Subject: Collaborative arm for our machine-tending cells

We build small cells in which an arm loads and unloads machine tools while an operator works beside it. We want our own six-axis collaborative robot arm, and we expect to build 600 a year.

It has to carry 5 kg at the tool face with a nominal reach of 930 mm, measured from the base axis. Every axis should turn at 180 degrees per second. The base must turn half a turn each way and the tool a full turn each way. Repeatability should be ±0.05 mm. Cells run two shifts a day, indoors, in dusty but dry air, so we ask for IP50. Two fitters lift the arm onto its stand, so keep it under 28 kg.

People stand within reach. The arm must notice a collision and stop, it must hold its load when the power fails, and nothing on the outside may snag a sleeve. If a brake or the electronics of one axis fail, our technician must be able to change them with that axis still on the arm.

The arm has to fit what we already have:
- The stand has six M8 threads and two 6 mm dowels on a 165 mm circle.
- Tools follow ISO 9409-1-50-4-M6. Grippers draw 1 A at 24 V through an eight-pole M8 plug.
- The control cabinet is separate. One 11 mm cable brings 48 V (15 A, or 32 A for 2 s), 24 V (3.3 A), a CAN pair and two stop channels.

We aim for a manufacturing cost of 4,500 dollars without the cabinet. Tooling has to pay for itself at our volume. How the parts are made, and by whom, is up to you.

Please send us a layout and your reasons for it.

# The design

**What the stretched arm asks of each axis**

1. The worst case is the arm level, stretched and loaded. The payload alone gives the shoulder 5 × 9.81 × 0.92 = 45 Nm. With the links' mass allowances the total is about 121 Nm at the shoulder, 51 Nm at the elbow and 10 Nm at the first wrist axis. These are estimates until the links are weighed.

2. The ratio is 101:1. An output speed of 180 deg/s is 30 rpm, so the motor turns at 3030 rpm and may turn at 3300. At 51:1 the 1.9 Nm shoulder motor would give only 0.75 × 1.9 × 51 = 73 Nm. At 161:1 it would need 4830 rpm.

| Axes | Motor | Rated / peak output | Stretched load |
|---|---|---|---|
| J1, J2 | 1.9 Nm | 140 / 204 Nm | 121 Nm (J2) |
| J3 | 0.85 Nm | 64 / 107 Nm | 51 Nm |
| J4 to J6 | 0.3 Nm | 22 / 54 Nm | 10 Nm (J4) |

The rated values are three quarters of motor torque times ratio, rounded down.

**Three joint sizes, hung from one side**

3. Six equal joints would simplify stock. But a shoulder motor, reducer and brake weigh 2.68 kg and a wrist set 0.85 kg. Three shoulder sets at about 0.81 m would add 44 Nm and bring J2 to 165 Nm, above its rated 140. So there are three sizes, with barrels of 135, 112 and 91 mm. The two larger share ball bearings, encoder and hubs.

4. Shoulder, elbow and first wrist axis are parallel, 415 and 355 mm apart. Each link hangs from one side of its joint. A fork would have to straddle a shoulder unit 171 mm long and would need a second bearing. The reducer's crossed roller bearing takes the tilting load instead. The elbow turns from 20 degrees short of folded on one side to 30 degrees short on the other.

**A hollow joint with the position read at its output**

5. A repeatability of 0.05 mm at 929 mm is 11 arcseconds at the shoulder. Backlash in a spur or planetary train would use that up, so each joint has a strain wave reducer. A stainless tube runs from the output back through the motor shaft. It carries the output's code ring into the plane of the motor's ring, and one board reads both across 0.8 mm. The difference between the rings, with the motor current, also shows a collision.

6. Motor and reducer form a cartridge that is built on the bench. Pilots with 0.01 mm of play centre one on the other. Twelve screws hold it to a bulkhead in the housing, 10 mm thick at the shoulder and 8 mm elsewhere.

7. Spring-applied brakes on the motor shafts hold 2 × 101 = 202 Nm at the shoulder, 121 Nm at the elbow and 35 Nm at the wrist. That is at least 1.6 times the stretched load.

**Wires that twist, and one axis where they cannot**

8. Outside cables would snag, so the wires from link to link run through the joints. They lie loose between two ties and twist. In J4 and J5, 180 degrees over 112 mm is 1610 degrees per metre, and the wires bear 2500. J6 turns 360 degrees, which would be 3210, so it gets a five-way slip ring. Slip rings everywhere would have to carry the 48 V drive current as well.

9. Each joint has its own drive board under its cap, so one chain of power, CAN and stop wires serves the whole arm. In the bores of J1 to J5, where they twist, the wires touch only acetal and PTFE.

**Shells for 600 a year**

10. Base, housings, tubes and elbow bend are A356 castings in T6. Cutting one shoulder housing from solid would start with a block of about 135 × 152 × 148 mm, or 8 kg, most of it chips. High-pressure die casting needs dearer tools and cannot form the closed hollows with plain steel cores. Gravity dies with sand cores suit the volume; whether they pay is still to be costed.

11. The upper arm tapers from 99 to 87 mm, with a wall of 5 mm thinning to 4. Even with J2's full 204 Nm at the thin end, bending stress is 204,000 / 20,900 = 10 MPa.

**Seams without visible screws**

12. At J2 to J5 the output must join the next casting where the reducer blocks access from inside. Outside screws would need a wide flange. Instead, both parts have a rim with a 15 degree flank, and a two-piece V clamp wedges them together under a rubber band. At the shoulder it presses with an estimated 35 kN. With friction of 0.15 on a mean radius of 50.5 mm that holds 265 Nm against a peak of 204. The same sum gives about 129 Nm against 107 at the elbow and 65 against 54 at the wrist. That is the cautious case: clean, dry faces with friction of about 0.27 would hold twice the peak.

13. Lip seals close the turning gaps and foam gaskets close the caps.

14. The cable gland stands 32 mm out of the base, and its bare corners would catch a sleeve. So a rubber hood grips them and tapers from 39 to 15 mm round the 11 mm cable. For service it slides back along the cable.

**How each family is made**

- Castings: gravity die cast, heat treated, then machined at seats and faces. Hollows must let the core out, and heavy spots need chills.
- Output flanges, tool collar, tool flange and clamps: 7075 bar, turned and drilled, because they carry torque or clamping force.
- Nose rings, adapter plates, motor casings, encoder hubs and board carriers: 6061 bar, turned. At this volume bar needs no part-specific mould.
- Motor shafts: 42CrMo4, turned, hardened and ground.
- Cable tubes: stainless tube with turned ends.
- Caps: PC-ABS V0, injection moulded with 1 degree of draft. Three sizes serve six joints.
- Bands and gland hood: moulded nitrile. Gaskets and cable guides: die-cut foam.
- Liners and grommets: turned acetal. Tube linings: PTFE tube, cut to length.
- Drive boards and tool board: FR4, reflow soldered.
- Base cover and bearing retainers: laser-cut sheet. Tie brackets: stamped sheet.
- Bought: motors, reducers, brakes, encoders, ball bearings, seals, slip ring, gland, tool socket, screws and the service prop, which is not modelled.
- Edges: a sharp one would cut a hand, so every machined, stamped or laser-cut part is deburred. Each edge that a hand can reach, also under the caps, is broken by 0.2 to 0.4 mm, even where the model draws it sharp.

**From bench to finished arm**

1. Build the spindle: bearings, shaft, seal, retainer and rotor. Join it with casing, stator and reducer to make the cartridge.
2. Screw the cartridge into its housing from the output end. Add nose ring, seal and output. J6 has no nose ring, so its seal goes straight into the housing.
3. From the cap end add brake, encoder hubs, carrier and board. Set the joint to mid-range, tie the wires and test the joint.
4. Clamp J2 to J1 and screw both to the base from below.
5. Add upper arm, J3, bend, forearm, J4, J5 and J6, plugging in each joint as it goes on.
6. Close caps and base, and slide the hood along the cable onto the gland. Each band waits on its link and is stretched over the clamp as soon as that seam is closed.

For service, the cap, board and carrier come off. The output hub unscrews, and a key then holds the motor shaft while the motor hub is unscrewed. That frees the brake.

**Verdict on each target**

- Payload 5 kg: met by estimate for the level arm at steady speed, with 14 % of rated torque in hand at J2 and 20 % at J3. Accelerating it draws on the peak torque and is to be tested, as is the motors' heat in the closed joints.
- Reach 930 mm nominal: met, with 929 mm to the centre of the tool face. That is 1 / 930 = 0.1 % under the nominal figure.
- 180 deg/s: met on every axis within the motors' speed limit, but only while nobody is within reach. The arm cannot see people, so the controller always holds the speed cap below unless a safety scanner in the cell lifts it. Can each of your cells have one? Not all axes can do it at full torque together: the motors could give 1740 W, and the cabinet's 48 V line supplies 720 W without a time limit, which the controller must share out.
- Turning range: met, ±180 degrees at the base and ±360 at the tool.
- Repeatability, IP50 and collision stop: to be tested. With the base axis alone at full speed, the stretched arm's tool would strike at 3.14 × 0.929 = 2.9 m/s before it stops, so the controller caps every point of the arm, the gripper and its load at 0.25 m/s and trips the stop channels above that. Measured impact forces must confirm or change this cap before anyone stands within reach. Cycles lengthen: at the cap, a full-speed swing of the stretched arm takes 2.9 / 0.25 = 12 times as long.
- Nothing to snag a sleeve: met for the arm's own wires and screws and for the hooded cable gland, but missed at one place. The gripper's plug still stands out of the tool collar. It needs a smooth, removable hood, whose shape has to be worked out from your grippers' plugs and cables. With J5 turned right back, tool collar and wrist barrel lie only 113 − 91 = 22 mm apart, so the controller must keep the tool's hood out of that gap. It could also trap a finger, for which ISO 13854 asks 25 mm: the wrist must be set 3 mm further out, or J5's range cut.
- Mass under 28 kg: planned at 25 kg, to be weighed.
- Holding without power: met by brake rating, at least 1.6 times.
- Two shifts: missed if the arm works stretched and fully loaded all day. The shoulder reducer's life is rated at about 87 Nm, not 121. How much of each cycle do your cells need full load at full stretch? If the load's cubic mean, weighted by speed, comes out above 87 Nm, the shoulder needs a larger reducer, which costs weight and girth. The elbow's reducer, rated at about 52 Nm for an estimated 51, needs the same sum.
- Service on the arm: met, but the plug housing on the joint's wires must come off first, and the links beyond must be propped while the brake is out. A height-adjustable prop with a padded fork and a strap comes with each arm, rated at 1000 N. Set 0.4 m out from the shoulder axis, it bears 2 × 121 / 0.4 = 605 N at twice the estimated load.
- Stand, tool face and cabinet cable: met in size, with six 9 mm bolt holes and two 6 mm dowel holes on 165 mm, four M6 threads on 50 mm, and a gland for 11 mm. Two points stay open. The dowels are drawn opposite each other, midway between bolts, and the cable must also bring earth and a brake-release wire. Do your stand and cabinet match?
- Gripper supply of 1 A: wired for, to be tested.
- Cost: not costed, so neither the 4,500 dollars nor the tooling's payback is shown. Quotes at 600 a year must settle both before tools are ordered. Cored castings, shared joint parts and turned bar serve it.

Weak spots in this layout:
- There are no mechanical end stops, so the controller guards the wires and keeps the arm off itself. Its limits must be safety-rated, leave 25 mm for a finger and hold even while a brake is released by hand, or stops must be added.
- Clamp forces are hand sums and need a slip test.
- The base's foot plate and the upper arm's elbow flange freeze late, so the first castings should be X-rayed there.
- The caps have sharp inside corners, which must be rounded before their moulds are cut.
- The press fit between the elbow's motor shaft and wave generator needs checking on the first set.

**Not yet an arm to stand beside**

The model that follows lacks the hood for the gripper's plug, the finger's room at the wrist and the rounded cap corners. These and the tests still open hold up its release. The shoulder and elbow loads and the wrist's gap must be settled before casting tools are ordered.

design.py (build123d, millimetres) builds the pieces and their assembly, and ends with product, the parts list, where each made piece names the folder of its shop programs. Its other words: bodies: what moves as one, the first standing still; joins: how the copies of a body hold; joints: a tree, each at 0 in the pose drawn; couples: gears, screws, belts and cables; order: each copy with the way it comes from, and how far; show: about six seconds of the product at work; stands: false if it is held, hung or bolted down; mounted: what a wall, door or bench holds; carries: the load of its use; yearly: how many are made in a year; spec: the ratings, loads, sizes and flows of such a product; drives: what moves each axis; tools: tool points with their payload; unit: two parts of one bought reducer or screw; harnesses: wires and cables with their ends, holds and runs, cut to length. Part 1 of 3:

FILE: design.py
"""Six-axis collaborative arm: 5 kg payload, 930 mm reach, strain wave joints in three sizes."""

from collections import defaultdict
from dataclasses import dataclass
from functools import cache
from math import cos, dist, radians, sqrt, tan

from build123d import *


# ---------------------------------------------------------------- axes
SHOULDER_HEIGHT = 158  # mounting face to J2
SHOULDER_OFFSET = 163  # J1 to the upper arm's centre line
UPPER_ARM = 415  # J2 to J3
ELBOW_OFFSET = 146  # upper arm back to the forearm's centre line
FOREARM = 355  # J3 to J4
WRIST_OFFSET = 113  # forearm to J5, and J4 to J6
TOOL_OFFSET = 96  # J5 to the tool face
UPPER_LEAN, FORE_LEAN, WRIST_TURN = 45, 45, 45
SPEED, PAYLOAD = 180, 5
FLEX_TEETH, RING_TEETH = 200, 202
RATIO = RING_TEETH // (RING_TEETH - FLEX_TEETH)  # with the flexspline held and the circular spline as output

# The castings are heat treated to T6 before they are machined.
CAST, BAR, HARD_BAR, SHEET = "aluminium A356", "aluminium 6061-T6", "aluminium 7075-T6", "aluminium 5052-H32"
STEEL_SHEET, RUBBER, FOAM = "structural steel S355", "rubber NBR", "foam"

# ---------------------------------------------------------------- fits and fasteners
SLIP, BEARING_PRESS, BEARING_SLIP, BEARING_GLUE, GLUE = 0.04, 0.01, 0.01, 0.02, 0.06  # on the diameter
RING_PRESS, CAM_PRESS, TUBE_PRESS, HUB_SLIP = 0.1, 0.03, 0.03, 0.02
PILOT_SLIP, CASTING_SLIP, WIDE_SLIP = 0.01, 0.06, 0.1  # on the pilots that centre the wave generator, in the castings' bores, and on the link tubes' spigots
BAND_STRETCH = 0.01
LEAD = 0.5  # lead-in chamfer
EDGE = 0.3  # the same on thin walls
RUN_GAP = 0.5  # between faces that turn past each other
PITCH = {2: 0.4, 3: 0.5, 4: 0.7, 5: 0.8, 6: 1, 10: 1, 25: 1.5}
FINE_PITCH = 0.5  # of the encoder hubs
CLEAR = {2: 2.4, 3: 3.4, 4: 4.5, 5: 5.5, 8: 9}
HEAD = {2: 3.8, 3: 5.5, 4: 7, 5: 8.5}
KEY = {2: 1.5, 3: 2.5, 4: 3, 5: 4}
SUNK_KEY = {2: 1.3, 3: 2, 4: 2.5}
SUNK_HEAD = 2.24  # ISO 10642, in diameters
SUNK_HOLE = {2: 4.5, 3: 6.8, 4: 9}
DOWEL, DOWEL_TIGHT, DOWEL_SNUG, DOWEL_HOLE, DOWEL_SEAT = 3, 2.98, 3.02, 3.1, 5
SHORT_DOWEL, LONG_DOWEL = 10, 20
SPIGOT = 5  # length of the centring spigots on tubes and nose rings
LEDGE = 8.5  # end wall of a branch, behind its seam
SEAL_WIDTH, BAND_WALL = 4, 1.5
FLANK, RIM_HEIGHT, RIM_ROOT, RIM_EDGE = 15, 2.5, 0.3, 0.2  # the conical rims of a seam
CLAMP_GAP, CLAMP_SLIT, CLAMP_POCKET = 0.5, 2.5, 12  # its clamp: room to close across and along the ring, and the cutter for the screw's head
STANDOFF_AF, STANDOFF_STUD, STANDOFF_THREAD = 5, 6, 8
CAP_DRAFT, NOTCH_DRAFT = 1, 2
CAP_CROWN, CAP_BEAD, CAP_BEAD_HEIGHT = 1.2, 1, 2.6
GASKET, GASKET_FITTED, GASKET_WIDTH, GASKET_PROUD = 2.5, 1.7, 4.5, 0.8  # closed-cell foam, squeezed by a third
BOARD, CARRIER, READER, CODE_RING, READ_GAP = 1.6, 3, 3, 1.5, 0.8  # thicknesses
CARRIER_LIP, CARRIER_FOOT, READER_SEAT, LAND, LAND_HEIGHT, NOTCH_RADIUS, GAP_PAD = 2.5, 6, 1, 7, 4, 3, 3.2
BRAKE_PLATE, BRAKE_EARS, BRAKE_DISC, WAVE_SPRING, BEARING_LIP = 2, 16, 2.5, 1, 1.5
RETAINER, RETAINER_NIP, RETAINER_SLIP = 1.5, 0.1, 0.3  # its thickness, how far the front bearing stands proud under it, and its play in the recess
SNAP_PLAY, SNAP_GAP = 0.1, 3  # of a snap ring in its groove, and between its ends
CAM_FROM, CAM_WIDTH, FLEX_WALL, BRIM, PILOT, MOTOR_PILOT = 3, 8, 0.6, 3, 1.5, 3  # reducer
TAB, TAB_WIDTH, TAB_WAIST, TAB_RISE, TAB_TIE, TAB_RADIUS = 1.5, 7, 4, 15, 12, 1.5  # tie bracket
TAB_FOOT, TAB_SCREWS = (6, 15), (8, 4.5)  # its foot, and x and y of its two screws
DISH, HUB_TOP, HUB_THREAD, SHAFT_NOSE, KEY_SLOT = 4, 2, 4.5, 3.5, (2.5, 1.2)  # encoder hubs
GEAR_SCREWS, LINK_SCREWS, SLOTS, POLES = 12, 10, 18, 16
LINER, LINER_FLANGE, LINER_NECK, LINER_WALL, BEAD_GROOVE = 6, 1, 4, 0.75, 2.65
GROMMET_NECK, LINING_WALL = 2, 0.5
SLIP_RING, SLIP_RING_LENGTH, SLIP_RING_EARS, SLIP_RING_SHAFT, SLIP_RING_REACH, SLEEVE = 12.5, 14, 19, 5, 10, 5

# Pins of the chain that runs from board to board: Micro-Fit 2x9 in the arm, JST PHD 2x8 in the wrist
ARM_BUS = (*["+48V"] * 4, "+24V", "PE", "STO1", "STO0", "STO2", *["GND"] * 4, "PE", "PE", "FREE", "CANH", "CANL")
WRIST_BUS = (*["+48V", "GND"] * 3, "+24V", "GND", "PE", "PE", "STO1", "FREE", "STO0", "CANH", "STO2", "CANL")
ENCODER_PINS = ("+3V3", "GND", "SCK", "MISO", "CS1", "CS2")
SLIP_RING_PINS = ("+24V", "GND", "PE", "CANH", "CANL")
TOOL_PINS = ("RS485A", "RS485B", "IN2", "IN1", "VTOOL", "OUT2", "OUT1", "GND")  # M8, in the order that grippers for such arms have
FUSED = {"+48V": "WRIST48", "+24V": "WRIST24"}  # behind the fuses on the elbow's board


@dataclass(frozen=True)
class Train:
    """Shafts, bearings and encoder, in two sizes"""

    name: str
    tube: float  # cable tube at its ends
    tube_bore: float
    bead_height: float  # of the cable liner and the grommet
    bundle: float  # of the wires in it
    eye: float  # the grommet's seat in the carrier
    shaft_bore: float
    stub: float  # both ends of the motor shaft
    flats: float
    nose: float  # its thread for the motor hub
    front_bearing: tuple  # bore, outside, width
    rear_bearing: tuple
    tail_bearing: tuple
    snap_ring: tuple  # type SW: groove, thickness, radial width
    output_code: tuple  # bore, outside
    motor_code: tuple
    reader: float

    journal = property(lambda t: t.front_bearing[0])
    rotor_bore = property(lambda t: t.journal + 2)
    shaft_seal = property(lambda t: t.journal + 8)
    retainer_circle = property(lambda t: t.front_bearing[1] + 7)
    retainer = property(lambda t: t.retainer_circle + 8)
    hub = property(lambda t: t.tail_bearing[1] + 4)
    tube_stock = property(lambda t: t.tube + 2)
    liner_seat = property(lambda t: t.tube_bore + 0.4)
    bead = property(lambda t: t.liner_seat + 2 * t.bead_height)
    reader_bore = property(lambda t: t.tube + 4)


HEAVY = Train("Arm", tube=20, tube_bore=17, bead_height=0.3, bundle=6.2, eye=12, shaft_bore=23, stub=28, flats=26.5, nose=26, front_bearing=(30, 42, 7),
              rear_bearing=(30, 37, 4), tail_bearing=(25, 32, 4), snap_ring=(29.2, 1.5, 2.3), output_code=(25, 33), motor_code=(40, 48), reader=56)
LIGHT = Train("Wrist", tube=12, tube_bore=10, bead_height=0.2, bundle=5.2, eye=10, shaft_bore=14.75, stub=18.5, flats=17.2, nose=17, front_bearing=(20, 32, 7),
              rear_bearing=(20, 27, 4), tail_bearing=(15, 21, 4), snap_ring=(19.2, 1.2, 1.75), output_code=(17, 25), motor_code=(30, 38), reader=43)


@dataclass(frozen=True)
class Deck:
    """Brake, carrier and drive board behind the motor"""

    brake: float
    brake_height: float
    windows: tuple  # between the carrier's legs, across x and across y
    board: float
    board_hole: float
    notch: float  # y of the floor of the notches in which the leads pass board and carrier
    notch_width: float
    sockets: tuple  # x of the chain's inner and outer socket; y of the motor's, and of the brake's and encoder's
    thermistor_socket: float
    bridge: tuple  # y of the row of six transistors, their pitch and their length
    inner: tuple  # pins of the chain's two sockets
    outer: tuple


SHOULDER_DECK = Deck(brake=68, brake_height=14, windows=(54, 34), board=100, board_hole=22, notch=35, notch_width=22, sockets=(-21, 32, 30, -29),
                     thermistor_socket=16.5, bridge=(22.8, 6.4, 7.2), inner=ARM_BUS, outer=ARM_BUS)
ELBOW_DECK = Deck(brake=60, brake_height=14, windows=(43, 26), board=88, board_hole=16, notch=31, notch_width=22, sockets=(-19, 25, 26, -25),
                  thermistor_socket=16.5, bridge=(18.8, 6.4, 7.2), inner=tuple(FUSED.get(net, net) for net in WRIST_BUS), outer=ARM_BUS)
WRIST_DECK = Deck(brake=45, brake_height=12, windows=(32, 19), board=68, board_hole=14, notch=24, notch_width=18, sockets=(-17, 19, 19.5, -19.5),
                  thermistor_socket=12.5, bridge=(13.8, 4.8, 4.1), inner=WRIST_BUS, outer=WRIST_BUS)
BRAKE_SOCKET, ENCODER_SOCKET = -8, 2  # x on the board


@dataclass(frozen=True)
class Size:
    """One size of joint. z runs along the barrel toward the cap, x along the branch; they cross at the origin."""

    name: str
    train: Train
    deck: Deck
    barrel: float
    wall: float
    blend: float  # between barrel and branch
    seam: float  # z of the turning seam
    ring: float  # width of the nose ring
    band: float
    rim: float  # z of the slanted rim on the axis
    slant: float
    top: float
    cap_wall: float
    cap_edge: float
    cap_circle: float
    cap_notch: tuple  # width, depth
    pillars: tuple  # under the cap: short, long
    screw: int
    flange: float
    flange_plate: float
    flange_recess: float
    flange_screws: int
    dowel_angle: float
    rims: tuple  # thickness at the crest, of the casting's rim and of the output flange's
    clamp_screw: tuple  # from its head to the middle of the slit, length
    seal: float
    ring_seat: float
    gear: float  # strain wave unit
    gear_length: float
    gear_grip: float
    gear_circle: float
    gear_screw: int
    spline: float
    spline_circle: float
    teeth: float  # diameter of the mesh
    adapter: float
    casing: float
    casing_flange: float
    bulkhead: float
    stator: float
    stack: float
    end_turns: float
    rotor: float
    lead_radius: float

    branch = property(lambda j: j.barrel - 1)
    bore = property(lambda j: j.barrel - 2 * j.wall)
    nose = property(lambda j: j.seam + j.ring)
    band_start = property(lambda j: j.seam - RUN_GAP - j.band)
    clamp = property(lambda j: j.barrel - 2 * BAND_WALL)
    clamp_width = property(lambda j: j.band - RUN_GAP)
    clamp_middle = property(lambda j: j.seam - RUN_GAP - j.clamp_width / 2)
    seam_face = property(lambda j: j.clamp_middle + (j.rims[0] - j.rims[1]) / 2)
    crest = property(lambda j: j.flange - CASTING_SLIP)
    neck = property(lambda j: j.flange - 2 * RIM_HEIGHT)
    pilot = property(lambda j: j.flange_recess + 4)
    gear_front = property(lambda j: j.nose + SPIGOT)
    flange_floor = property(lambda j: j.gear_front - j.flange_plate)
    gear_back = property(lambda j: j.gear_front + j.gear_length)
    casing_front = property(lambda j: j.gear_back + j.adapter)
    seat = property(lambda j: j.casing_front + j.casing_flange)
    adapter_back = property(lambda j: j.casing_front + PILOT)
    front_shoulder = property(lambda j: j.adapter_back - RETAINER)
    front_bearing = property(lambda j: j.front_shoulder - j.train.front_bearing[2])
    snap_ring = property(lambda j: j.front_bearing - j.train.snap_ring[1])
    shaft_seal = property(lambda j: j.snap_ring - SEAL_WIDTH - 1)
    stack_front = property(lambda j: j.adapter_back + 1 + j.end_turns)
    stack_back = property(lambda j: j.stack_front + j.stack)
    rear_bearing = property(lambda j: j.stack_back + j.end_turns + 1.5)
    spring = property(lambda j: j.rear_bearing + j.train.rear_bearing[2])
    brake = property(lambda j: j.spring + WAVE_SPRING + BEARING_LIP)
    code = property(lambda j: j.brake + j.deck.brake_height + 6.5)
    carrier = property(lambda j: j.code + READ_GAP + READER)
    carrier_top = property(lambda j: j.carrier + CARRIER)
    board = property(lambda j: j.carrier_top + LAND_HEIGHT)
    motor_pilot = property(lambda j: j.stator + 3)
    casing_tail = property(lambda j: j.casing - 1)
    tail_circle = property(lambda j: j.casing - 8)
    carrier_rim = property(lambda j: j.casing + 3)
    board_circle = property(lambda j: j.carrier_rim - 6)
    tab = property(lambda j: j.casing / 2 + 2)  # outer face of the tie bracket beside the board
    notch_floor = property(lambda j: j.top - j.cap_notch[1])
    rim_plane = property(lambda j: Plane.XY.offset(j.rim).rotated((0, -j.slant, 0)))


LARGE = Size("Shoulder", HEAVY, SHOULDER_DECK, barrel=135, wall=5, blend=4, seam=-78, ring=6, band=9.5, rim=58, slant=15, top=93, cap_wall=2.5, cap_edge=7,
             cap_circle=120, cap_notch=(11, 11), pillars=(12, 35), screw=4, flange=110, flange_plate=8, flange_recess=88, flange_screws=12,
             dowel_angle=90, rims=(2.6, 1.8), clamp_screw=(18.5, 30), seal=125, ring_seat=129, gear=110, gear_length=32, gear_grip=22, gear_circle=102, gear_screw=40,
             spline=85, spline_circle=77, teeth=64, adapter=6, casing=93, casing_flange=4, bulkhead=10, stator=85, stack=32, end_turns=6,
             rotor=44, lead_radius=38)
MEDIUM = Size("Elbow", HEAVY, ELBOW_DECK, barrel=112, wall=5, blend=4, seam=-74, ring=6, band=7, rim=42, slant=15, top=72, cap_wall=2.5, cap_edge=6,
              cap_circle=98, cap_notch=(10, 9), pillars=(12, 30), screw=3, flange=90, flange_plate=6, flange_recess=70, flange_screws=12,
              dowel_angle=90, rims=(1.8, 1.2), clamp_screw=(16.5, 25), seal=100, ring_seat=105, gear=90, gear_length=26, gear_grip=17, gear_circle=84, gear_screw=30,
              spline=70, spline_circle=62, teeth=51, adapter=4, casing=77, casing_flange=3, bulkhead=8, stator=70, stack=18, end_turns=5,
              rotor=42, lead_radius=32.5)
SMALL = Size("Wrist", LIGHT, WRIST_DECK, barrel=91, wall=4.5, blend=3, seam=-56.5, ring=4.5, band=7, rim=33, slant=17, top=62, cap_wall=2.2, cap_edge=5,
             cap_circle=78, cap_notch=(9, 8), pillars=(12, 30), screw=3, flange=70, flange_plate=6, flange_recess=42, flange_screws=8,
             dowel_angle=112.5, rims=(1.8, 1.2), clamp_screw=(13, 20), seal=82, ring_seat=85, gear=80, gear_length=22, gear_grip=17, gear_circle=74, gear_screw=30,
             spline=60, spline_circle=54, teeth=44, adapter=4, casing=62, casing_flange=3, bulkhead=8, stator=50, stack=11, end_turns=3.5,
             rotor=30, lead_radius=24.5)
CAST_STOCK, CAST_CORNER = 1.5, 3
BULKHEAD_BLEND, SHELF_STEP, WEB, WEB_BLEND = 4, 0.5, 5, 2
BOSS, BOSS_DEPTH, PILLAR_SEAT, LEAD_HOLE = 7.5, 12, 8.4, 7.5  # cap bosses and the motor leads' way


@dataclass(frozen=True)
class End:
    """The flared end of a link tube, and the branch that it is screwed to."""

    reach: float  # of the joint face from the axis
    flange: float
    rim: float
    cone: float
    tube: float
    circle: float
    screw: int
    screw_length: int
    grip: float
    dowel_angle: float = 0  # on the tube


SHOULDER_END = End(reach=85, flange=LARGE.branch, rim=4, cone=13, tube=99, circle=114, screw=4, screw_length=16, grip=6)
ELBOW_END = End(reach=75, flange=MEDIUM.branch, rim=4, cone=11, tube=87, circle=98, screw=3, screw_length=12, grip=4.5)
BEND_END = End(reach=85, flange=MEDIUM.branch, rim=4, cone=11, tube=81, circle=96, screw=3, screw_length=12, grip=4.5)
WRIST_END = End(reach=55, flange=SMALL.branch, rim=4, cone=9, tube=68, circle=79, screw=3, screw_length=12, grip=4.5, dowel_angle=180)
TUBE_WALL, TUBE_BLEND, BRANCH_RING = 4.5, 3, 14.5
CENTRE_SEAT = 1  # chamfer in each mouth of a link tube, for a pipe centre
GUIDE, GUIDE_SQUEEZE, GUIDE_SLIT, UPPER_GUIDE_HOLE, FORE_GUIDE_HOLE = 10, 2, 0.8, 6, 5  # foam cable guides
BEND_RADIUS, THROAT_BLEND = 10, 8  # of the elbow bend's centre line, and in its throat
THROAT_EDGE = 2  # the same corner inside

# Base: six M8 bolts on a 165 circle, two dowels
FOOT, FOOT_RIM, FOOT_PLATE, BASE_WAIST, BASE_WALL = 190, 11, 10, (153, 45), 6
BASE_BLEND, POCKET_BLEND = 3, 2
BASE_TOP = SHOULDER_HEIGHT + LARGE.seam - RUN_GAP
BASE_FLANGE_FRONT = -89.5
DECK_TOP = SHOULDER_HEIGHT + BASE_FLANGE_FRONT
DECK, DECK_HOLE, DECK_CIRCLE, EARTH_CIRCLE = 8, 56, 99, 74
FOOT_CIRCLE, POCKETS, POCKET_WIDTH, POCKET_FLOOR, POCKET_BACK, FOOT_DOWEL = 165, 6, 22, 16, 74, 6
COVER, COVER_THICK, COVER_SUNK, COVER_CIRCLE, BASE_OPENING = 138, 1.5, 4, 128, 118
GLAND_HEIGHT, GLAND_FACE, GLAND_BOSS, GLAND_WALL, GLAND_THREAD, GLAND_LENGTH, GLAND_AF, SUPPLY_CABLE = 29, 90, 39, 12, 25, 32, 32, 11

# Tool end: ISO 9409-1-50-4-M6; tools centre on the 63 h8 boss or in the 31.5 H7 recess
TOOL_BOSS, TOOL_BOSS_UNDER, TOOL_BOSS_LENGTH, TOOL_NECK = 63, 0.02, 6, 60
TOOL_CIRCLE, TOOL_RECESS, TOOL_RECESS_DEPTH, TOOL_DOWEL = 50, 31.5, 6, 6
COLLAR_FRONT, COLLAR_EDGE, LID, LID_CIRCLE, LID_SCREWS = -87, 3, 83, 75, 6
LID_BACK, LID_HOLLOW, COLLAR_BORE, COLLAR_FLOOR = -81, 40, 68, -58
SOCKET_LEVEL, SOCKET_FACE, SOCKET_SEAT, SOCKET_THREAD, SOCKET_LENGTH = -72, 44.5, 16, 10, 8  # M8 socket in the collar's side
TOOL_BOARD, TOOL_BOARD_HOLE, TOOL_STANDOFF, TOOL_HEADERS = 63, 8, 6, 12


# ---------------------------------------------------------------- sketches and features
ON_BASE = (Align.CENTER, Align.CENTER, Align.MIN)
CUT = Mode.SUBTRACT
BRANCH = Plane(origin=(0, 0, 0), x_dir=(0, 0, 1), z_dir=(1, 0, 0))


def outline(*corners):
    """Corners (diameter, z) or (diameter, z, chamfer) of a turned section, as points (radius, z)."""
    plain, points = [(c[0] / 2, c[1]) for c in corners], []
    for k, (corner, here) in enumerate(zip(corners, plain)):
        if len(corner) == 2:
            points.append(here)
            continue
        for other in (plain[k - 1], plain[(k + 1) % len(plain)]):
            share = corner[2] / dist(here, other)
            points.append(tuple(a + (b - a) * share for a, b in zip(here, other)))
    return points


def section(points, plane=Plane.XY):
    """Points (radius, z); a third number rounds that corner."""
    with BuildSketch(Plane(plane.origin, plane.x_dir, -plane.y_dir)) as sketch:
        Polygon(*[p[:2] for p in points], align=None)
        for r, z, blend in (p for p in points if len(p) == 3):
            fillet(sketch.vertices().sort_by_distance((r, z))[0], blend)
    return sketch.sketch


def turn(points, plane=Plane.XY, mode=Mode.ADD):
    revolve(section(points, plane), Axis(plane.origin, plane.z_dir), mode=mode)


def barrel(d, start, end, plane=Plane.XY, bore=0, mode=Mode.ADD):
    turn(outline((bore, start), (d, start), (d, end), (bore, end)), Plane(plane.origin, -plane.x_dir, plane.z_dir), mode)


def hexagon(across, z):
    with BuildSketch(Plane.XY.offset(z)) as sketch:
        RegularPolygon(across / 2, 6, major_radius=False)
    return sketch.sketch


def flatted(d, flats, z):
    with BuildSketch(Plane.XY.offset(z)) as sketch:
        Circle(d / 2)
        Rectangle(d + 2, flats, mode=Mode.INTERSECT)
    return sketch.sketch


def open_slots(radius, width, z, count, first):
    """Slots with their round end about a point at this radius, running outward."""
    length = 40
    with BuildSketch(Plane.XY.offset(z)) as sketch:
        with PolarLocations(radius + length / 2, count, first):
            SlotCenterToCenter(length, width)
    return sketch.sketch


def ring_of(circle, count, z, facing=1, first=0):
    return [Rot(Z=first + 360 * k / count) * Pos(circle / 2, 0, z) * Rot(X=90 - 90 * facing) for k in range(count)]


@dataclass
class Holes:
    """A pattern of holes; each spot's z points out of the mouth."""

    name: str
    spots: list
    d: float
    depth: float
    kind: str = "drill"  # or tap, ream, flat
    drilled: float = 0  # depth of the pilot under a thread or reamed seat
    counterbore: tuple = ()  # diameter, height above the mouth
    countersink: float = 0
    flat_pilot: bool = False  # where a drill's point would leave too thin a floor

    flat = property(lambda h: h.kind == "flat" or h.flat_pilot)
    pilot = property(lambda h: h.d - {"tap": PITCH.get(h.d), "ream": 0.2}.get(h.kind, 0))
    pilot_depth = property(lambda h: h.drilled or h.depth + {"tap": 3 * PITCH.get(h.d, 0), "ream": 1}.get(h.kind, 0))

    def at(self, plane):
        return Holes(**{**vars(self), "spots": [plane.location * spot for spot in self.spots]})

    def threads(self):
        return [thread(False, self.d, spot.position, (spot * Pos(Z=-self.depth)).position) for spot in self.spots]


def thread(male, d, start, end):
    return {"male": male, "d": d, "pitch": PITCH.get(d, FINE_PITCH), "from": start, "to": end}


def cutter(h):
    mouth = [(h.d, 0.2)]
    throat = (h.d, min(0, (h.d - h.countersink) / 2))
    if h.counterbore:
        mouth = [h.counterbore, (h.counterbore[0], 0), throat]
    elif h.countersink:
        mouth = [(h.countersink + 0.2, 0.1), throat]
    pilot = [(h.pilot, -h.depth), (h.pilot, -h.pilot_depth)] if h.pilot < h.d else []
    point = 0 if h.flat else 0.18 * h.pilot
    with BuildPart() as tool:
        turn(outline((0, mouth[0][1]), *mouth, (h.d, -h.depth), *pilot, (0, -h.pilot_depth - point)))
    return tool.part


def drill(*patterns):
    for holes in patterns:
        tool = cutter(holes)
        with Locations(*holes.spots):
            add(tool, mode=CUT)


# ---------------------------------------------------------------- where links meet
# At J2 to J5 the output flange and the next casting meet face to face, on a pilot and a dowel. Each has a conical rim, and a two-piece
# V clamp under the band wedges the rims together. Its two 12.9 screws take 3 Nm (elbow 1.4, wrist 1) and the flanks are greased:
# that presses the dry faces with 35 kN (21, 15), so that friction carries the peak torque twice over and no screw is sheared.
def rim_flank(j, d, side):
    """Diameter and z of a point on the casting's flank (side -1) or on the flange's (1)."""
    return d, j.clamp_middle + side * (sum(j.rims) + (j.crest - d) * tan(radians(FLANK))) / 2


def rim_groove(j, side):
    """The groove behind a rim: from the crest down the flank, and along the neck to its square wall."""
    wall = j.seam if side > 0 else j.band_start
    _, *edge, root, corner = outline((j.crest, j.seam_face), (*rim_flank(j, j.crest, side), RIM_EDGE), rim_flank(j, j.neck, side), (j.neck, wall))
    return [*edge, (*root, RIM_ROOT), corner]


def socket_cuts(j):
    """The socket for a joint's output flange: its pilot bore, face and rim"""
    floor, past = j.seam_face - SPIGOT - 0.5, j.seam_face + 10
    face = outline((0, floor), (j.pilot, floor), (j.pilot, j.seam_face, LEAD), (j.crest, j.seam_face, RIM_EDGE), (j.crest, j.band_start))[:-1]
    return face + rim_groove(j, -1) + outline((j.barrel + 4, j.band_start), (j.barrel + 4, past), (0, past))


def flange_dowel(j, facing):
    return ring_of(j.neck - DOWEL - 2.5, 1, j.seam_face, facing, j.dowel_angle)


def base_dowel(facing):
    return ring_of(LARGE.flange - 9, 1, BASE_FLANGE_FRONT, facing, LARGE.dowel_angle)


def socket_holes(j):
    return [Holes("dowel", flange_dowel(j, 1), DOWEL_SNUG, SHORT_DOWEL - DOWEL_SEAT + 1, "ream", drilled=SHORT_DOWEL - DOWEL_SEAT + 1)]


def clamp_outline(j):
    bore, front, back = j.neck + 2 * CLAMP_GAP, j.clamp_middle - j.clamp_width / 2, j.clamp_middle + j.clamp_width / 2
    return outline((bore, front), (j.clamp, front, EDGE), (j.clamp, back, EDGE), (bore, back))


def clamp_flank(j, side):
    """One side of the clamp's groove, from its bore to its root."""
    bore, root = j.neck + 2 * CLAMP_GAP, j.flange + 2 * CLAMP_GAP
    return outline((bore, j.clamp_middle + side * j.clamp_width), (*rim_flank(j, bore, side), RIM_EDGE), rim_flank(j, root, side))[1:]


def clamp_holes(j):
    """The screws lie along the ring, close to the groove: a pocket and a plain hole at one end of each half, a thread at the other."""
    (head, length), x = j.clamp_screw, j.flange / 2 + CLAMP_GAP + CLEAR[j.screw] / 2 + 0.8
    spot = lambda x, y, facing: [Pos(x, y, j.clamp_middle) * Rot(X=-90 * facing)]
    return [Holes("screw head", spot(x + (CLAMP_POCKET - HEAD[j.screw] - 0.5) / 2, j.clamp / 2, 1), CLAMP_POCKET, j.clamp / 2 - head, "flat"),
            Holes("screw", spot(x, head, 1), CLEAR[j.screw], head),
            Holes("thread", spot(-x, CLAMP_SLIT / 2, -1), j.screw, length - head + 1, "tap")]


def seam_clamp(j):
    """One of two like halves"""
    with BuildPart() as part:
        turn(clamp_outline(j))
        turn(clamp_flank(j, -1) + clamp_flank(j, 1)[::-1], mode=CUT)
        split(bisect_by=Plane.ZX.offset(CLAMP_SLIT / 2), keep=Keep.TOP)
        drill(*clamp_holes(j))
    return part.part


def end_cuts(e):
    """Face and centring bore of a branch that takes a link tube"""
    floor, past = e.reach - SPIGOT - 1, e.reach + 10
    return outline((0, floor), (e.tube, floor), (e.tube, e.reach - LEAD), (e.tube + 2 * LEAD, e.reach), (e.flange + 4, e.reach), (e.flange + 4, past), (0, past))


def end_holes(e):
    return [Holes("tube screws", ring_of(e.circle, LINK_SCREWS, e.reach, 1, 180 / LINK_SCREWS), e.screw, e.screw_length - e.grip + 1, "tap"),
            Holes("tube dowel", ring_of(e.circle, 1, e.reach), DOWEL_TIGHT, DOWEL_SEAT, "ream", drilled=DOWEL_SEAT)]


@dataclass(frozen=True)
class Port:
    """An opening of a casting: a tube's End, or the socket for a joint of some Size whose centre lies at offset."""

    takes: object
    offset: float = 0
    on_branch: bool = True

    is_socket = property(lambda p: isinstance(p.takes, Size))
    axis = property(lambda p: BRANCH if p.on_branch else Plane.XY)
    plane = property(lambda p: p.axis.offset(p.offset))
    reach = property(lambda p: p.offset + p.takes.seam_face if p.is_socket else p.takes.reach)
    ledge = property(lambda p: p.offset + p.takes.band_start - LEDGE if p.is_socket else p.reach - BRANCH_RING)
    throat = property(lambda p: p.takes.pilot - 2 * CAST_STOCK if p.is_socket else p.takes.tube - 6)
    cuts = property(lambda p: socket_cuts(p.takes) if p.is_socket else end_cuts(p.takes))
    holes = property(lambda p: [h.at(p.plane) for h in (socket_holes if p.is_socket else end_holes)(p.takes)])


def port_core(port, start, stock, past):
    wall, end = port.throat / 2, port.reach + past
    turn([(0, start), (wall, start, WEB_BLEND), (wall, end), (0, end)], port.axis)
    if stock and not port.is_socket:
        radius, floor = port.cuts[1]
        barrel(2 * (radius - stock), floor + stock, port.reach + past, port.axis)


J1_PORT, J2_PORT, J3_PORT = Port(LARGE, SHOULDER_OFFSET), Port(SHOULDER_END), Port(ELBOW_END)
J4_PORT, WRIST_PORT = Port(WRIST_END), Port(SMALL, WRIST_OFFSET)
BEND_PORTS = Port(MEDIUM, ELBOW_OFFSET, on_branch=False), Port(BEND_END)


# ---------------------------------------------------------------- T housings
def gear_spots(j, z, facing=-1):
    return ring_of(j.gear_circle, GEAR_SCREWS, z, facing, 180 / GEAR_SCREWS)


def gear_dowel(j, z, facing=-1):
    return ring_of(j.gear_circle, 1, z, facing, 180)


def pillar_spots(j):
    """Two short pillars stand on the branch side, two long ones opposite."""
    short, long = (j.notch_floor - j.cap_wall - length for length in j.pillars)
    return [Rot(Z=angle) * Pos(j.cap_circle / 2, 0, z) for angle, z in ((45, short), (-45, short), (135, long), (-135, long))]


def housing_holes(j):
    return [Holes("reducer screws", gear_spots(j, j.seat), j.screw, j.bulkhead + 2 * PITCH[j.screw], "tap"),
            Holes("cartridge dowel", gear_dowel(j, j.seat), DOWEL_SNUG, j.bulkhead + 1, "ream"),
            Holes("cap pillars", pillar_spots(j), 3, STANDOFF_STUD + 1.5, "tap", counterbore=(PILLAR_SEAT, 10))]


def ring_seat_cuts(j):
    floor = j.nose + SPIGOT + 0.5
    return outline((0, floor), (j.ring_seat, floor), (j.ring_seat, j.nose + LEAD), (j.ring_seat + 2 * LEAD, j.nose), (j.barrel + 2, j.nose),
                   (j.barrel + 2, j.nose - 10), (0, j.nose - 10))


def bulkhead_cuts(j):
    front, back = j.seat - CAST_STOCK - BULKHEAD_BLEND, j.seat + j.bulkhead + 1.5
    return outline((j.gear + 1, front), (j.gear + 1, j.seat), (j.casing, j.seat, LEAD), (j.casing, back), (0, back), (0, front))


@cache
def housing_outside(j, port, stock):
    with BuildPart() as tee:
        barrel(j.barrel, -j.barrel, j.barrel)
        barrel(j.branch, 0, port.reach + stock, BRANCH)
        fillet([e for e in tee.edges() if e.geom_type not in (GeomType.LINE, GeomType.CIRCLE)], j.blend)
        split(bisect_by=Plane.XY.offset(j.nose - stock), keep=Keep.TOP)
        split(bisect_by=j.rim_plane.offset(stock), keep=Keep.BOTTOM)
    return tee.part


def branch_way(d, level, side):
    """The part of a round way along the branch that lies behind (side 1) or in front of (-1) a face of the bulkhead."""
    with BuildSketch(BRANCH) as sketch:
        Circle(d / 2)
        with Locations((level - side * d / 2, 0)):
            Rectangle(d, d + 2, mode=CUT)
        fillet(sketch.vertices().filter_by_position(Axis.X, level - 0.1, level + 0.1), BULKHEAD_BLEND)
    return sketch.sketch


@cache
def housing_room(j, port, stock, past):
    """The cored hollow. The bulkhead that carries the drive runs on across the branch to its walls, and a web shuts the branch's mouth
    in front of it, so that it is held all round; the wires pass behind it. Four bosses take the cap"""
    front, back, wall, hole = j.seat - CAST_STOCK, j.seat + j.bulkhead, j.bore / 2, j.casing / 2 - CAST_STOCK
    with BuildPart() as room:
        for level, side in ((front - SHELF_STEP, -1), (back + SHELF_STEP, 1)):
            extrude(branch_way(j.bore - 3, level, side), port.ledge)
        fillet(room.edges().group_by(Axis.X)[-1], CAST_CORNER)
        extrude(branch_way(port.throat - 1, back + SHELF_STEP, 1), port.reach)
        port_core(port, port.ledge + WEB, stock, past)
        turn([(0, j.nose - past), (wall, j.nose - past), (wall, front, BULKHEAD_BLEND), (hole, front), (hole, back), (wall, back, BULKHEAD_BLEND),
              (wall, j.top + past), (0, j.top + past)], Plane.XY.rotated((0, 0, 180)))
        for spot in pillar_spots(j):
            extrude(open_slots(j.cap_circle / 2, BOSS, spot.position.Z - BOSS_DEPTH, 1, spot.orientation.Z), BOSS_DEPTH + CAST_STOCK, mode=CUT)
    return room.part


def housing(j, port):
    with BuildPart() as part:
        add(housing_outside(j, port, 1))
        add(housing_room(j, port, 0, 5), mode=CUT)
        split(bisect_by=j.rim_plane, keep=Keep.BOTTOM)
        turn(ring_seat_cuts(j), mode=CUT)
        turn(bulkhead_cuts(j), mode=CUT)
        turn(port.cuts, port.plane, CUT)
        drill(*housing_holes(j), *port.holes)
    return part.part


# ---------------------------------------------------------------- caps, gaskets, rings and bands
@cache
def cap_body(j, inset):
    """The cap's outside, or with inset its inside, running on below the slanted rim."""
    low, top = j.rim - j.barrel / 2 * tan(radians(j.slant)) - 2 - inset, j.top - inset
    width = lambda z: j.barrel + 0.4 - 2 * inset - 2 * (z - j.rim) * tan(radians(CAP_DRAFT))
    with BuildPart() as body:
        if not inset:
            turn(outline((0, low), (width(low) + 2 * CAP_BEAD, low), (width(top) + 2 * CAP_BEAD, top), (0, top)))
            split(bisect_by=j.rim_plane.offset(GASKET_FITTED + CAP_BEAD_HEIGHT), keep=Keep.BOTTOM)
            fillet(body.edges().filter_by(GeomType.ELLIPSE), 0.7 * CAP_BEAD)
        with BuildSketch(Plane.XZ) as half:
            with BuildLine():
                eaves = (width(top - CAP_CROWN) / 2, top - CAP_CROWN)
                TangentArc((0, top), eaves, tangent=(1, 0))
                Polyline(eaves, (width(low) / 2, low), (0, low), (0, top))
            make_face()
            fillet(half.vertices().sort_by(Axis.Y)[-2], j.cap_edge - inset)
        revolve(axis=Axis.Z)
        notches = open_slots(j.cap_circle / 2, j.cap_notch[0] + 2 * inset, j.notch_floor - inset, 4, 45)
        extrude(notches, j.cap_notch[1] + 5, taper=-NOTCH_DRAFT, mode=CUT)
    return body.part


def cap_holes(j):
    return Holes("cap screws", ring_of(j.cap_circle, 4, j.notch_floor, 1, 45), CLEAR[3], j.cap_wall, "flat")


def cap(j):
    with BuildPart() as part:
        add(cap_body(j, 0))
        add(cap_body(j, j.cap_wall), mode=CUT)
        split(bisect_by=j.rim_plane.offset(GASKET_FITTED), keep=Keep.TOP)
        drill(cap_holes(j))
    return part.part


def gasket_sketch(j):
    """Two half circles a little apart follow the slanted rim."""
    across = j.barrel + 2 * GASKET_PROUD
    stretch = round(j.barrel / cos(radians(j.slant)) - j.barrel) - 1
    with BuildSketch() as sketch:
        SlotCenterToCenter(stretch, across)
        SlotCenterToCenter(stretch, across - 2 * GASKET_WIDTH, mode=CUT)
    return sketch.sketch


def gasket(j):
    with BuildPart() as part:
        extrude(gasket_sketch(j), GASKET)
    return part.part


def nose_ring_outline(j):
    """Pressed into the barrel; it carries the output's lip seal. The cartridge passes its bore."""
    lip, bore = j.nose + SEAL_WIDTH, max(j.seal - 3, j.gear + 0.6)
    return outline((j.seal, j.seam, LEAD), (j.barrel, j.seam, EDGE), (j.barrel, j.nose, EDGE), (j.ring_seat + RING_PRESS, j.nose),
                   (j.ring_seat + RING_PRESS, j.gear_front, LEAD), (bore, j.gear_front), (bore, lip), (j.seal, lip))


def band_outline(j):
    """Drawn as moulded; stretched onto its clamp it lies flush with the barrel"""
    bore = round(j.clamp * (1 - BAND_STRETCH), 1)
    return outline((bore, 0), (bore + 2 * BAND_WALL, 0, LEAD), (bore + 2 * BAND_WALL, j.band, LEAD), (bore, j.band))


def plate(sketch, thickness):
    with BuildPart() as part:
        extrude(sketch, thickness)
    return part.part


def turned(points, *holes):
    with BuildPart() as part:
        turn(points)
        drill(*holes)
    return part.part


# ---------------------------------------------------------------- link tubes and elbow bend
def link_end(e, stock=0):
    """Corners of one flared end, from the bore outward; z counts from that end's joint axis."""
    face, tip = e.reach - stock, e.reach - SPIGOT
    return [(e.tube - 2 * TUBE_WALL, tip, CENTRE_SEAT), (e.tube - WIDE_SLIP + 2 * stock, tip, LEAD), (e.tube - WIDE_SLIP + 2 * stock, face), (e.flange, face),
            (e.flange, e.reach + e.rim), (e.tube, e.reach + e.rim + e.cone)]


def link_holes(length, near, far):
    screws, dowels = [], []
    for e, face, inward in ((near, near.reach, 1), (far, length - far.reach, -1)):
        screws.append(Holes("flange screws", ring_of(e.circle, LINK_SCREWS, face + inward * e.grip, inward, 180 / LINK_SCREWS), CLEAR[e.screw], e.grip + 1,
                            counterbore=(SUNK_HOLE[e.screw], e.rim + e.cone - e.grip), countersink=SUNK_HOLE[e.screw]))
        dowels.append(Holes("dowel", ring_of(e.circle, 1, face, -inward, e.dowel_angle), DOWEL_HOLE, SHORT_DOWEL - DOWEL_SEAT + 0.5))
    return screws + dowels


def link_body(length, near, far, stock=0):
    corners = link_end(near, stock) + [(d, length - z, *edge) for d, z, *edge in reversed(link_end(far, stock))]
    with BuildPart() as body:
        turn(outline(*corners))
        flares = body.edges().filter_by(GeomType.CIRCLE).filter_by_position(Axis.Z, near.reach + 1, length - far.reach - 1)
        fillet(flares, TUBE_BLEND)
    return body.part


def link(length, near, far):
    with BuildPart() as part:
        add(link_body(length, near, far))
        drill(*link_holes(length, near, far))
    return part.part


def guide_size(near, far):
    return (near.tube + far.tube) / 2 - 2 * TUBE_WALL + GUIDE_SQUEEZE


def cable_guide(near, far, hole):
    """A slit foam disc is slipped over the finished harness and pushed with it halfway along a tube"""
    with BuildPart() as part:
        with BuildSketch():
            Circle(guide_size(near, far) / 2)
            Circle(hole / 2, mode=CUT)
            Rectangle(guide_size(near, far), GUIDE_SLIT, align=(Align.MIN, Align.CENTER), mode=CUT)
        extrude(amount=GUIDE)
    return part.part


def halfway(length, near, far):
    return (near.reach + length - far.reach) / 2


UPPER_LINK, FORE_LINK = (UPPER_ARM, SHOULDER_END, ELBOW_END), (FOREARM, BEND_END, WRIST_END)


def bend_body(inset, z_end, x_end):
    """Two square legs, blended in the throat and joined by their section swung round it."""
    radius = MEDIUM.branch / 2 - inset
    with BuildPart() as legs:
        barrel(2 * radius, BEND_RADIUS, z_end)
        barrel(2 * radius, BEND_RADIUS, x_end, BRANCH)
    with BuildPart() as body:
        add(legs.part)
        split(bisect_by=Plane((BEND_RADIUS + 1, 0, BEND_RADIUS + 1), z_dir=(1, 0, 1)), keep=Keep.TOP)
        fillet(body.edges().filter_by(Plane((0, 0, 0), z_dir=(1, 0, -1))), THROAT_EDGE if inset else THROAT_BLEND)
        add(legs.part)
        with BuildSketch(Plane.XY.offset(BEND_RADIUS)):
            Circle(radius)
            split(bisect_by=Plane.YZ.offset(BEND_RADIUS), keep=Keep.BOTTOM)
        revolve(axis=Axis((BEND_RADIUS, 0, BEND_RADIUS), (0, -1, 0)), revolution_arc=90)
    return body.part


def bend_room(stock, past):
    with BuildPart() as room:
        add(bend_body(MEDIUM.wall, *(port.ledge for port in BEND_PORTS)))
        fillet([room.edges().sort_by(axis)[-1] for axis in (Axis.X, Axis.Z)], CAST_CORNER)
        for port in BEND_PORTS:
            port_core(port, port.ledge - CAST_CORNER, stock, past)
    return room.part


def make_elbow_bend():
    with BuildPart() as part:
        add(bend_body(0, *(port.reach + 1 for port in BEND_PORTS)))
        add(bend_room(0, 5), mode=CUT)
        for port in BEND_PORTS:
            turn(port.cuts, port.plane, CUT)
            drill(*port.holes)
    return part.part


# ---------------------------------------------------------------- base
GLAND = Plane(origin=(-GLAND_FACE, 0, GLAND_HEIGHT), x_dir=(0, 0, 1), z_dir=(-1, 0, 0))
FOOT_BOLTS = Holes("foot bolts", ring_of(FOOT_CIRCLE, POCKETS, 0, -1, 30), CLEAR[8], POCKET_FLOOR + 1)
FOOT_DOWELS = Holes("foot dowels", ring_of(FOOT_CIRCLE, 2, 0, -1, 60), FOOT_DOWEL, 6, "ream")
COVER_SCREWS = Holes("cover screws", ring_of(COVER_CIRCLE, POCKETS, COVER_SUNK, -1), 3, FOOT_PLATE - COVER_SUNK + 1, "tap")
DECK_SCREWS = Holes("flange screws", ring_of(DECK_CIRCLE, 12, DECK_TOP - DECK, -1, 15), CLEAR[5], DECK + 1)
EARTH_SCREW = Holes("earth screw", ring_of(EARTH_CIRCLE, 1, DECK_TOP - DECK, -1, 270), 4, DECK + 1.5, "tap")
DECK_DOWEL = Holes("dowel", base_dowel(1), DOWEL_HOLE, DECK + 1).at(Plane.XY.offset(SHOULDER_HEIGHT))
GLAND_HOLE = Holes("gland", [GLAND.location], GLAND_THREAD, GLAND_WALL + 3, "tap", drilled=GLAND_WALL + 4)


def flare(inset, low, high):
    """The base's bell between two heights, or with inset its inside."""
    with BuildSketch(Plane.XZ) as sketch:
        with BuildLine():
            foot, neck = (FOOT / 2 - 0.5 - inset, FOOT_RIM), (LARGE.barrel / 2 - inset, BASE_TOP)
            ThreePointArc(foot, (BASE_WAIST[0] / 2 - inset, BASE_WAIST[1]), neck)
            Polyline(neck, (neck[0] - 0.5, BASE_TOP + 5), (0, BASE_TOP + 5), (0, -FOOT_RIM), (foot[0] + 1, -FOOT_RIM), foot)
        make_face()
        if not inset:
            fillet(sketch.vertices().sort_by_distance(foot)[0], 2 * BASE_BLEND)
        with Locations((0, low)):
            Rectangle(FOOT, high - low, align=Align.MIN, mode=Mode.INTERSECT)
    return sketch.sketch


def gland_boss():
    """Round above and skirted down to the foot, so that it draws."""
    half = GLAND_BOSS / 2
    with BuildSketch(GLAND.offset(2).rotated((0, 2, 0))) as sketch:
        with BuildLine():
            side = CenterArc((0, 0), half, -87, 174)
            Polyline(side @ 1, (-GLAND_HEIGHT - 5, half + 1.5), (-GLAND_HEIGHT - 5, -half - 1.5), side @ 0)
        make_face()
    return sketch.sketch


def base_outside(stock):
    with BuildPart() as body:
        revolve(flare(0, -stock, BASE_TOP + stock), Axis.Z)
        extrude(open_slots(POCKET_BACK + POCKET_WIDTH / 2, POCKET_WIDTH, POCKET_FLOOR, POCKETS, 30), BASE_TOP, taper=-1.5, mode=CUT)
        fillet(body.edges(Select.NEW), POCKET_BLEND)
        extrude(gland_boss(), 28, both=True)
        split(bisect_by=Plane.XY.offset(-stock), keep=Keep.TOP)
        fillet([e for e in body.edges().filter_by_position(Axis.Y, -GLAND_THREAD, GLAND_THREAD) if e.geom_type not in (GeomType.LINE, GeomType.CIRCLE)], BASE_BLEND)
        turn(outline((0, -FOOT_RIM), (FOOT + 1, -FOOT_RIM), (FOOT - 9, 9 * FOOT_RIM), (0, 9 * FOOT_RIM)), mode=Mode.INTERSECT)
    return body.part


def base_room(stock, past):
    """The cored hollow: it leaves the foot plate, a lug round each pocket, the gland's wall and the deck"""
    with BuildPart() as room:
        revolve(flare(BASE_WALL + 1, FOOT_PLATE, DECK_TOP - DECK - 1.5), Axis.Z)
        extrude(open_slots(POCKET_BACK + POCKET_WIDTH / 2, POCKET_WIDTH + 2 * BASE_WALL, 0, POCKETS, 30), BASE_TOP, mode=CUT)
        barrel(GLAND_THREAD + 4, -GLAND_FACE / 2, -GLAND_WALL, GLAND)
        barrel(BASE_OPENING, -past, FOOT_PLATE + 1)
        barrel(DECK_HOLE, FOOT_PLATE, BASE_TOP + past)
        barrel(LARGE.flange - 2 * stock - 1, DECK_TOP + stock + 0.5, BASE_TOP + past)
    return room.part


DECK_SEAT = DECK_CIRCLE + 12
BASE_SOCKET = outline((0, DECK_TOP), (LARGE.flange, DECK_TOP), (LARGE.flange, BASE_TOP - 1), (LARGE.flange + 2, BASE_TOP), (0, BASE_TOP))


def make_base():
    with BuildPart() as part:
        add(base_outside(0))
        add(base_room(0, 5), mode=CUT)
        turn(BASE_SOCKET, mode=CUT)
        barrel(COVER + 1, 0, COVER_SUNK, mode=CUT)
        barrel(DECK_SEAT, FOOT_PLATE, DECK_TOP - DECK, mode=CUT)
        barrel(GLAND_BOSS + 1, 0, 10, GLAND, mode=CUT)
        drill(FOOT_BOLTS, FOOT_DOWELS, COVER_SCREWS, DECK_SCREWS, EARTH_SCREW, DECK_DOWEL, GLAND_HOLE)
    return part.part

def base_cover_sketch():
    with BuildSketch() as sketch:
        Circle(COVER / 2)
        with PolarLocations(COVER_CIRCLE / 2, POCKETS):
            Circle(CLEAR[3] / 2, mode=CUT)
    return sketch.sketch


def make_base_cover():
    with BuildPart() as part:
        extrude(base_cover_sketch(), COVER_THICK)
    return part.part


GLAND_BORE, GLAND_STUD, GLAND_INSERT = 18, 9, 12
HOOD_GRIP, HOOD_NECK, HOOD_LENGTH = 0.6, 26, 52  # the gland's hood: its stretch on the diameter, where its taper starts, and its tip


def make_gland():
    with BuildPart() as part:
        extrude(hexagon(GLAND_AF + 2, 0), 5)
        extrude(hexagon(GLAND_AF, GLAND_LENGTH - 16), 8)
        barrel(GLAND_AF + 5, 0, GLAND_LENGTH, mode=Mode.INTERSECT)
        barrel(GLAND_AF - 0.5, GLAND_LENGTH - 8, GLAND_LENGTH)
        fillet(part.edges().sort_by(Axis.Z)[-1], 5)
        barrel(GLAND_AF - 4, 5, GLAND_LENGTH - 16)
        barrel(GLAND_THREAD, -GLAND_STUD, 0)
        barrel(GLAND_BORE, -GLAND_STUD, GLAND_LENGTH, mode=CUT)
    return part.part


def make_gland_hood():
    """Drawn as moulded; it is stretched over the gland's corners and tapers down to the cable."""
    bore, eye = GLAND_AF + 5 - HOOD_GRIP, SUPPLY_CABLE + 1
    return turned(outline((bore, 0), (GLAND_BOSS, 0, EDGE), (GLAND_BOSS, HOOD_NECK), (eye + 2 * BAND_WALL, HOOD_LENGTH, EDGE), (eye, HOOD_LENGTH),
                          (eye, HOOD_LENGTH - 2), (bore, HOOD_NECK)))


def make_gland_seal():
    with BuildPart() as part:
        barrel(GLAND_BORE, GLAND_LENGTH - 1 - GLAND_INSERT, GLAND_LENGTH - 1, bore=SUPPLY_CABLE)
    return part.part


# ---------------------------------------------------------------- tool end
def flange_hub(j):
    """Corners of an output's back: seal track, face and pilot for the circular spline, and the cable tube's seat."""
    back = j.gear_front + 2
    return [(j.crest, j.gear_front, 1), (j.teeth - SLIP, j.gear_front), (j.teeth - SLIP, back, LEAD), (j.train.tube, back, EDGE), (j.train.tube, j.flange_floor)]


def spline_screws(j, front=None):
    pocket = (HEAD[j.screw] + 0.5, j.flange_floor - (front or j.seam_face)) if j.flange_recess < j.spline_circle else ()
    return Holes("spline screws", ring_of(j.spline_circle, j.flange_screws, j.flange_floor, -1), CLEAR[j.screw], j.flange_plate + 0.5, counterbore=pocket)


def lid_spots(z):
    return ring_of(LID_CIRCLE, LID_SCREWS, z, -1)


def lid_dowel(facing):
    return ring_of(LID_CIRCLE, 1, LID_BACK, facing, 90)


def tool_board_spots(z):
    return ring_of(SMALL.spline_circle, 4, z, -1, 180 / SMALL.flange_screws)


# The collar is the output of J6. It houses the tool board and carries the socket in its side; the tool flange is its lid.
COLLAR_BACK = SMALL.nose - RUN_GAP
SOCKET = Pos(0, -SOCKET_FACE, SOCKET_LEVEL) * Rot(X=90)
TOOL_BOARD_PLACE = Pos(Z=COLLAR_FLOOR - TOOL_STANDOFF) * Rot(Y=180)
TOOL_COLLAR = outline((SMALL.flange_recess, SMALL.flange_floor), (SMALL.flange_recess, COLLAR_FLOOR, LEAD), (COLLAR_BORE, COLLAR_FLOOR),
                      (COLLAR_BORE, LID_BACK, LEAD), (LID, LID_BACK), (LID, COLLAR_FRONT, LEAD), (SMALL.barrel, COLLAR_FRONT), (SMALL.barrel, COLLAR_BACK, EDGE),
                      (SMALL.crest, COLLAR_BACK), *flange_hub(SMALL))
COLLAR_HOLES = [spline_screws(SMALL, COLLAR_FLOOR), Holes("flange screws", lid_spots(LID_BACK), 3, 10.5, "tap"),
                Holes("dowel", lid_dowel(-1), DOWEL_TIGHT, DOWEL_SEAT, "ream"), Holes("standoffs", tool_board_spots(COLLAR_FLOOR), 3, STANDOFF_STUD + 1.5, "tap"),
                Holes("tool socket", [SOCKET], SOCKET_THREAD, 13, "tap", drilled=14, counterbore=(SOCKET_SEAT, 2))]
TOOL_FLANGE = outline((0, TOOL_RECESS_DEPTH - TOOL_OFFSET), (TOOL_RECESS, TOOL_RECESS_DEPTH - TOOL_OFFSET), (TOOL_RECESS, -TOOL_OFFSET, LEAD),
                      (TOOL_BOSS - TOOL_BOSS_UNDER, -TOOL_OFFSET, LEAD), (TOOL_BOSS - TOOL_BOSS_UNDER, COLLAR_FRONT), (LID - SLIP, COLLAR_FRONT, EDGE),
                      (LID - SLIP, LID_BACK, LEAD), (LID_HOLLOW, LID_BACK, 1), (LID_HOLLOW, COLLAR_FRONT + 1), (0, COLLAR_FRONT + 1))
TOOL_GROOVE = (TOOL_NECK, TOOL_BOSS_LENGTH - TOOL_OFFSET, COLLAR_FRONT)
TOOL_HOLES = [Holes("flange screws", lid_spots(LID_BACK - 2.6), CLEAR[3], 3.5, counterbore=(HEAD[3] + 0.5, 3.5)),
              Holes("tool screws", ring_of(TOOL_CIRCLE, 4, -TOOL_OFFSET, -1, 45), 6, 10, "tap"),
              Holes("tool dowel", ring_of(TOOL_CIRCLE, 1, -TOOL_OFFSET, -1, 180), TOOL_DOWEL, 7, "ream"),
              Holes("dowel", lid_dowel(1), DOWEL_SNUG, LID_BACK - COLLAR_FRONT + 0.5, "ream")]


def make_tool_collar():
    with BuildPart() as part:
        turn(TOOL_COLLAR)
        fillet(part.edges().filter_by(GeomType.CIRCLE).group_by(Axis.Z)[0].sort_by(SortBy.RADIUS)[-1], COLLAR_EDGE)
        drill(*COLLAR_HOLES)
    return part.part


def make_tool_flange():
    with BuildPart() as part:
        turn(TOOL_FLANGE)
        barrel(TOOL_BOSS + 1, *TOOL_GROOVE[1:], bore=TOOL_NECK, mode=CUT)
        drill(*TOOL_HOLES)
    return part.part


def make_tool_socket():
    with BuildPart() as part:
        extrude(hexagon(12, 0), 4)
        barrel(SOCKET_THREAD, -SOCKET_LENGTH, 0)
        barrel(8, -3, 4, bore=5.5, mode=CUT)
        with Locations((0, 0, 4)):
            Hole(0.35, 5)
            with PolarLocations(1.8, 7):
                Hole(0.35, 5)
    return part.part


def tool_board_sketch():
    with BuildSketch() as sketch:
        Circle(TOOL_BOARD / 2)
        Circle(TOOL_BOARD_HOLE / 2, mode=CUT)
        with PolarLocations(SMALL.spline_circle / 2, 4, -180 / SMALL.flange_screws):
            Circle(1.6, mode=CUT)
    return sketch.sketch


def make_tool_board():
    return plate(tool_board_sketch(), BOARD)


# ---------------------------------------------------------------- tie brackets
# One stands at each end of a cable tube, so that the wires twist between two ties; a third stands beside the board.
def flange_tab(j):
    return Rot(Z=90) * Pos(j.train.bundle / 2, 0, j.flange_floor) * Rot(X=180)


def centre_tab(j):
    return Pos(j.train.bundle / 2, 0, j.carrier_top)


def side_tab(j):
    return Pos(j.tab, 0, j.carrier - READER_SEAT - TAB) * Rot(Z=180)


def tab_spots(place, z, facing=1):
    return [place * Pos(TAB_SCREWS[0], side * TAB_SCREWS[1], z) * Rot(X=90 - 90 * facing) for side in (1, -1)]


def tab_foot_sketch():
    with BuildSketch() as sketch:
        with Locations((TAB_SCREWS[0], 0)):
            RectangleRounded(*TAB_FOOT, 1)
            Rectangle(TAB_SCREWS[0] - TAB - TAB_RADIUS, TAB_WIDTH, align=(Align.MAX, Align.CENTER))
        with Locations(*tab_spots(Pos(), 0)):
            Circle(CLEAR[2] / 2, mode=CUT)
    return sketch.sketch


def make_tie_bracket():
    heel = TAB + TAB_RADIUS
    with BuildPart() as part:
        extrude(tab_foot_sketch(), TAB)
        with BuildSketch(Plane.YZ.offset(heel)):
            Rectangle(TAB_WIDTH, TAB, align=(Align.CENTER, Align.MIN))
        revolve(axis=Axis((heel, 0, heel), (0, 1, 0)), revolution_arc=90)
        with Locations((TAB / 2, 0, heel)):
            Box(TAB, TAB_WIDTH, TAB_RISE - heel, align=ON_BASE)
        with Locations(*[(0, side * TAB_WIDTH / 2, TAB_TIE) for side in (1, -1)]):
            Cylinder((TAB_WIDTH - TAB_WAIST) / 2, 4 * TAB, rotation=(0, 90, 0), mode=CUT)
    return part.part


# ---------------------------------------------------------------- turned pieces of a joint
def flange_outline(j):
    tip, spigot = j.seam_face - SPIGOT, j.pilot - CASTING_SLIP
    return outline((j.flange_recess, j.flange_floor), (j.flange_recess, tip, LEAD), (spigot, tip, LEAD), (spigot, j.seam_face), (j.crest, j.seam_face, RIM_EDGE),
                   *flange_hub(j))


def flange_holes(j, dowel_spots=None):
    return [spline_screws(j), Holes("dowel", dowel_spots or flange_dowel(j, -1), DOWEL_TIGHT, DOWEL_SEAT, "ream"),
            Holes("tie bracket", tab_spots(flange_tab(j), 0), 2, 4.5, "tap")]


def output_flange(j):
    with BuildPart() as part:
        turn(flange_outline(j))
        turn([*rim_groove(j, 1), (j.crest / 2, j.seam)], mode=CUT)
        drill(*flange_holes(j))
    return part.part


BASE_FLANGE = outline((LARGE.flange_recess, LARGE.flange_floor), (LARGE.flange_recess, BASE_FLANGE_FRONT, LEAD), (LARGE.crest, BASE_FLANGE_FRONT, LEAD), *flange_hub(LARGE))
BASE_FLANGE_HOLES = [*flange_holes(LARGE, base_dowel(-1)), Holes("base screws", ring_of(DECK_CIRCLE, 12, BASE_FLANGE_FRONT, -1, 15), 5, 10, "tap")]


def tail_bearing(j):
    return j.code - DISH - j.train.tail_bearing[2]


def tube_ends(j):
    return j.flange_floor + LINER_FLANGE, j.code + HUB_TOP - 0.2


def bead_groove(j):
    near = tube_ends(j)[0] + LINER_NECK - 0.2
    return j.train.bead + SLIP, near, near + BEAD_GROOVE


def tube_thread(j):
    return thread(True, j.train.tube, (0, 0, tube_ends(j)[1]), (0, 0, j.code - DISH + 0.3))


def tube_outline(j):
    """The output shaft, pressed into the flange up to its shoulder: it carries the wires, and the output's code ring at its far end."""
    t, (start, end), back, step, groove = j.train, tube_ends(j), j.gear_front + 2, tail_bearing(j), bead_groove(j)[2]
    return outline((t.liner_seat, start), (t.tube + TUBE_PRESS, start, EDGE), (t.tube + TUBE_PRESS, back), (t.tube_stock, back), (t.tube_stock, step),
                   (t.tube - HUB_SLIP, step), (t.tube - HUB_SLIP, end, EDGE), (t.tube_bore, end), (t.tube_bore, groove), (t.liner_seat, groove))


def cable_tube(j):
    with BuildPart() as part:
        turn(tube_outline(j))
        barrel(*bead_groove(j), mode=CUT)
    return part.part


# In a joint's bore the wires touch plastic only: a liner at the flange, a grommet in the carrier, and a PTFE lining that is captive between them.
def liner_outline(t):
    bore = t.tube_bore - 2 * LINER_WALL
    return outline((bore, -LINER, EDGE), (t.bead, -LINER, 0.6), (t.bead, 0), (t.tube - 0.2, 0), (t.tube - 0.2, LINER_FLANGE, EDGE), (bore, LINER_FLANGE, 0.8))


def liner_neck(t):
    return t.liner_seat - SLIP, -LINER_NECK, 0


def cable_liner(t):
    """Its bead snaps into the tube's groove."""
    neck, start, end = liner_neck(t)
    with BuildPart() as part:
        turn(liner_outline(t))
        barrel(t.bead + 1, start, end, bore=neck, mode=CUT)
    return part.part


def grommet_outline(t):
    bore, bead = t.eye - 2 * LINER_WALL, t.eye + 2 * t.bead_height
    return outline((bore, -LINER_FLANGE, LEAD), (t.tube + 1, -LINER_FLANGE, EDGE), (t.tube + 1, 0), (bead, 0), (bead, CARRIER, 0.4), (bore, CARRIER, EDGE))


def grommet_neck(t):
    return t.eye - SLIP, 0, GROMMET_NECK


def grommet(t):
    """Its bead snaps through the carrier's eye."""
    neck, start, end = grommet_neck(t)
    with BuildPart() as part:
        turn(grommet_outline(t))
        barrel(t.eye + 1, start, end, bore=neck, mode=CUT)
    return part.part


def lining_ends(j):
    return tube_ends(j)[0] + LINER, j.code + HUB_TOP
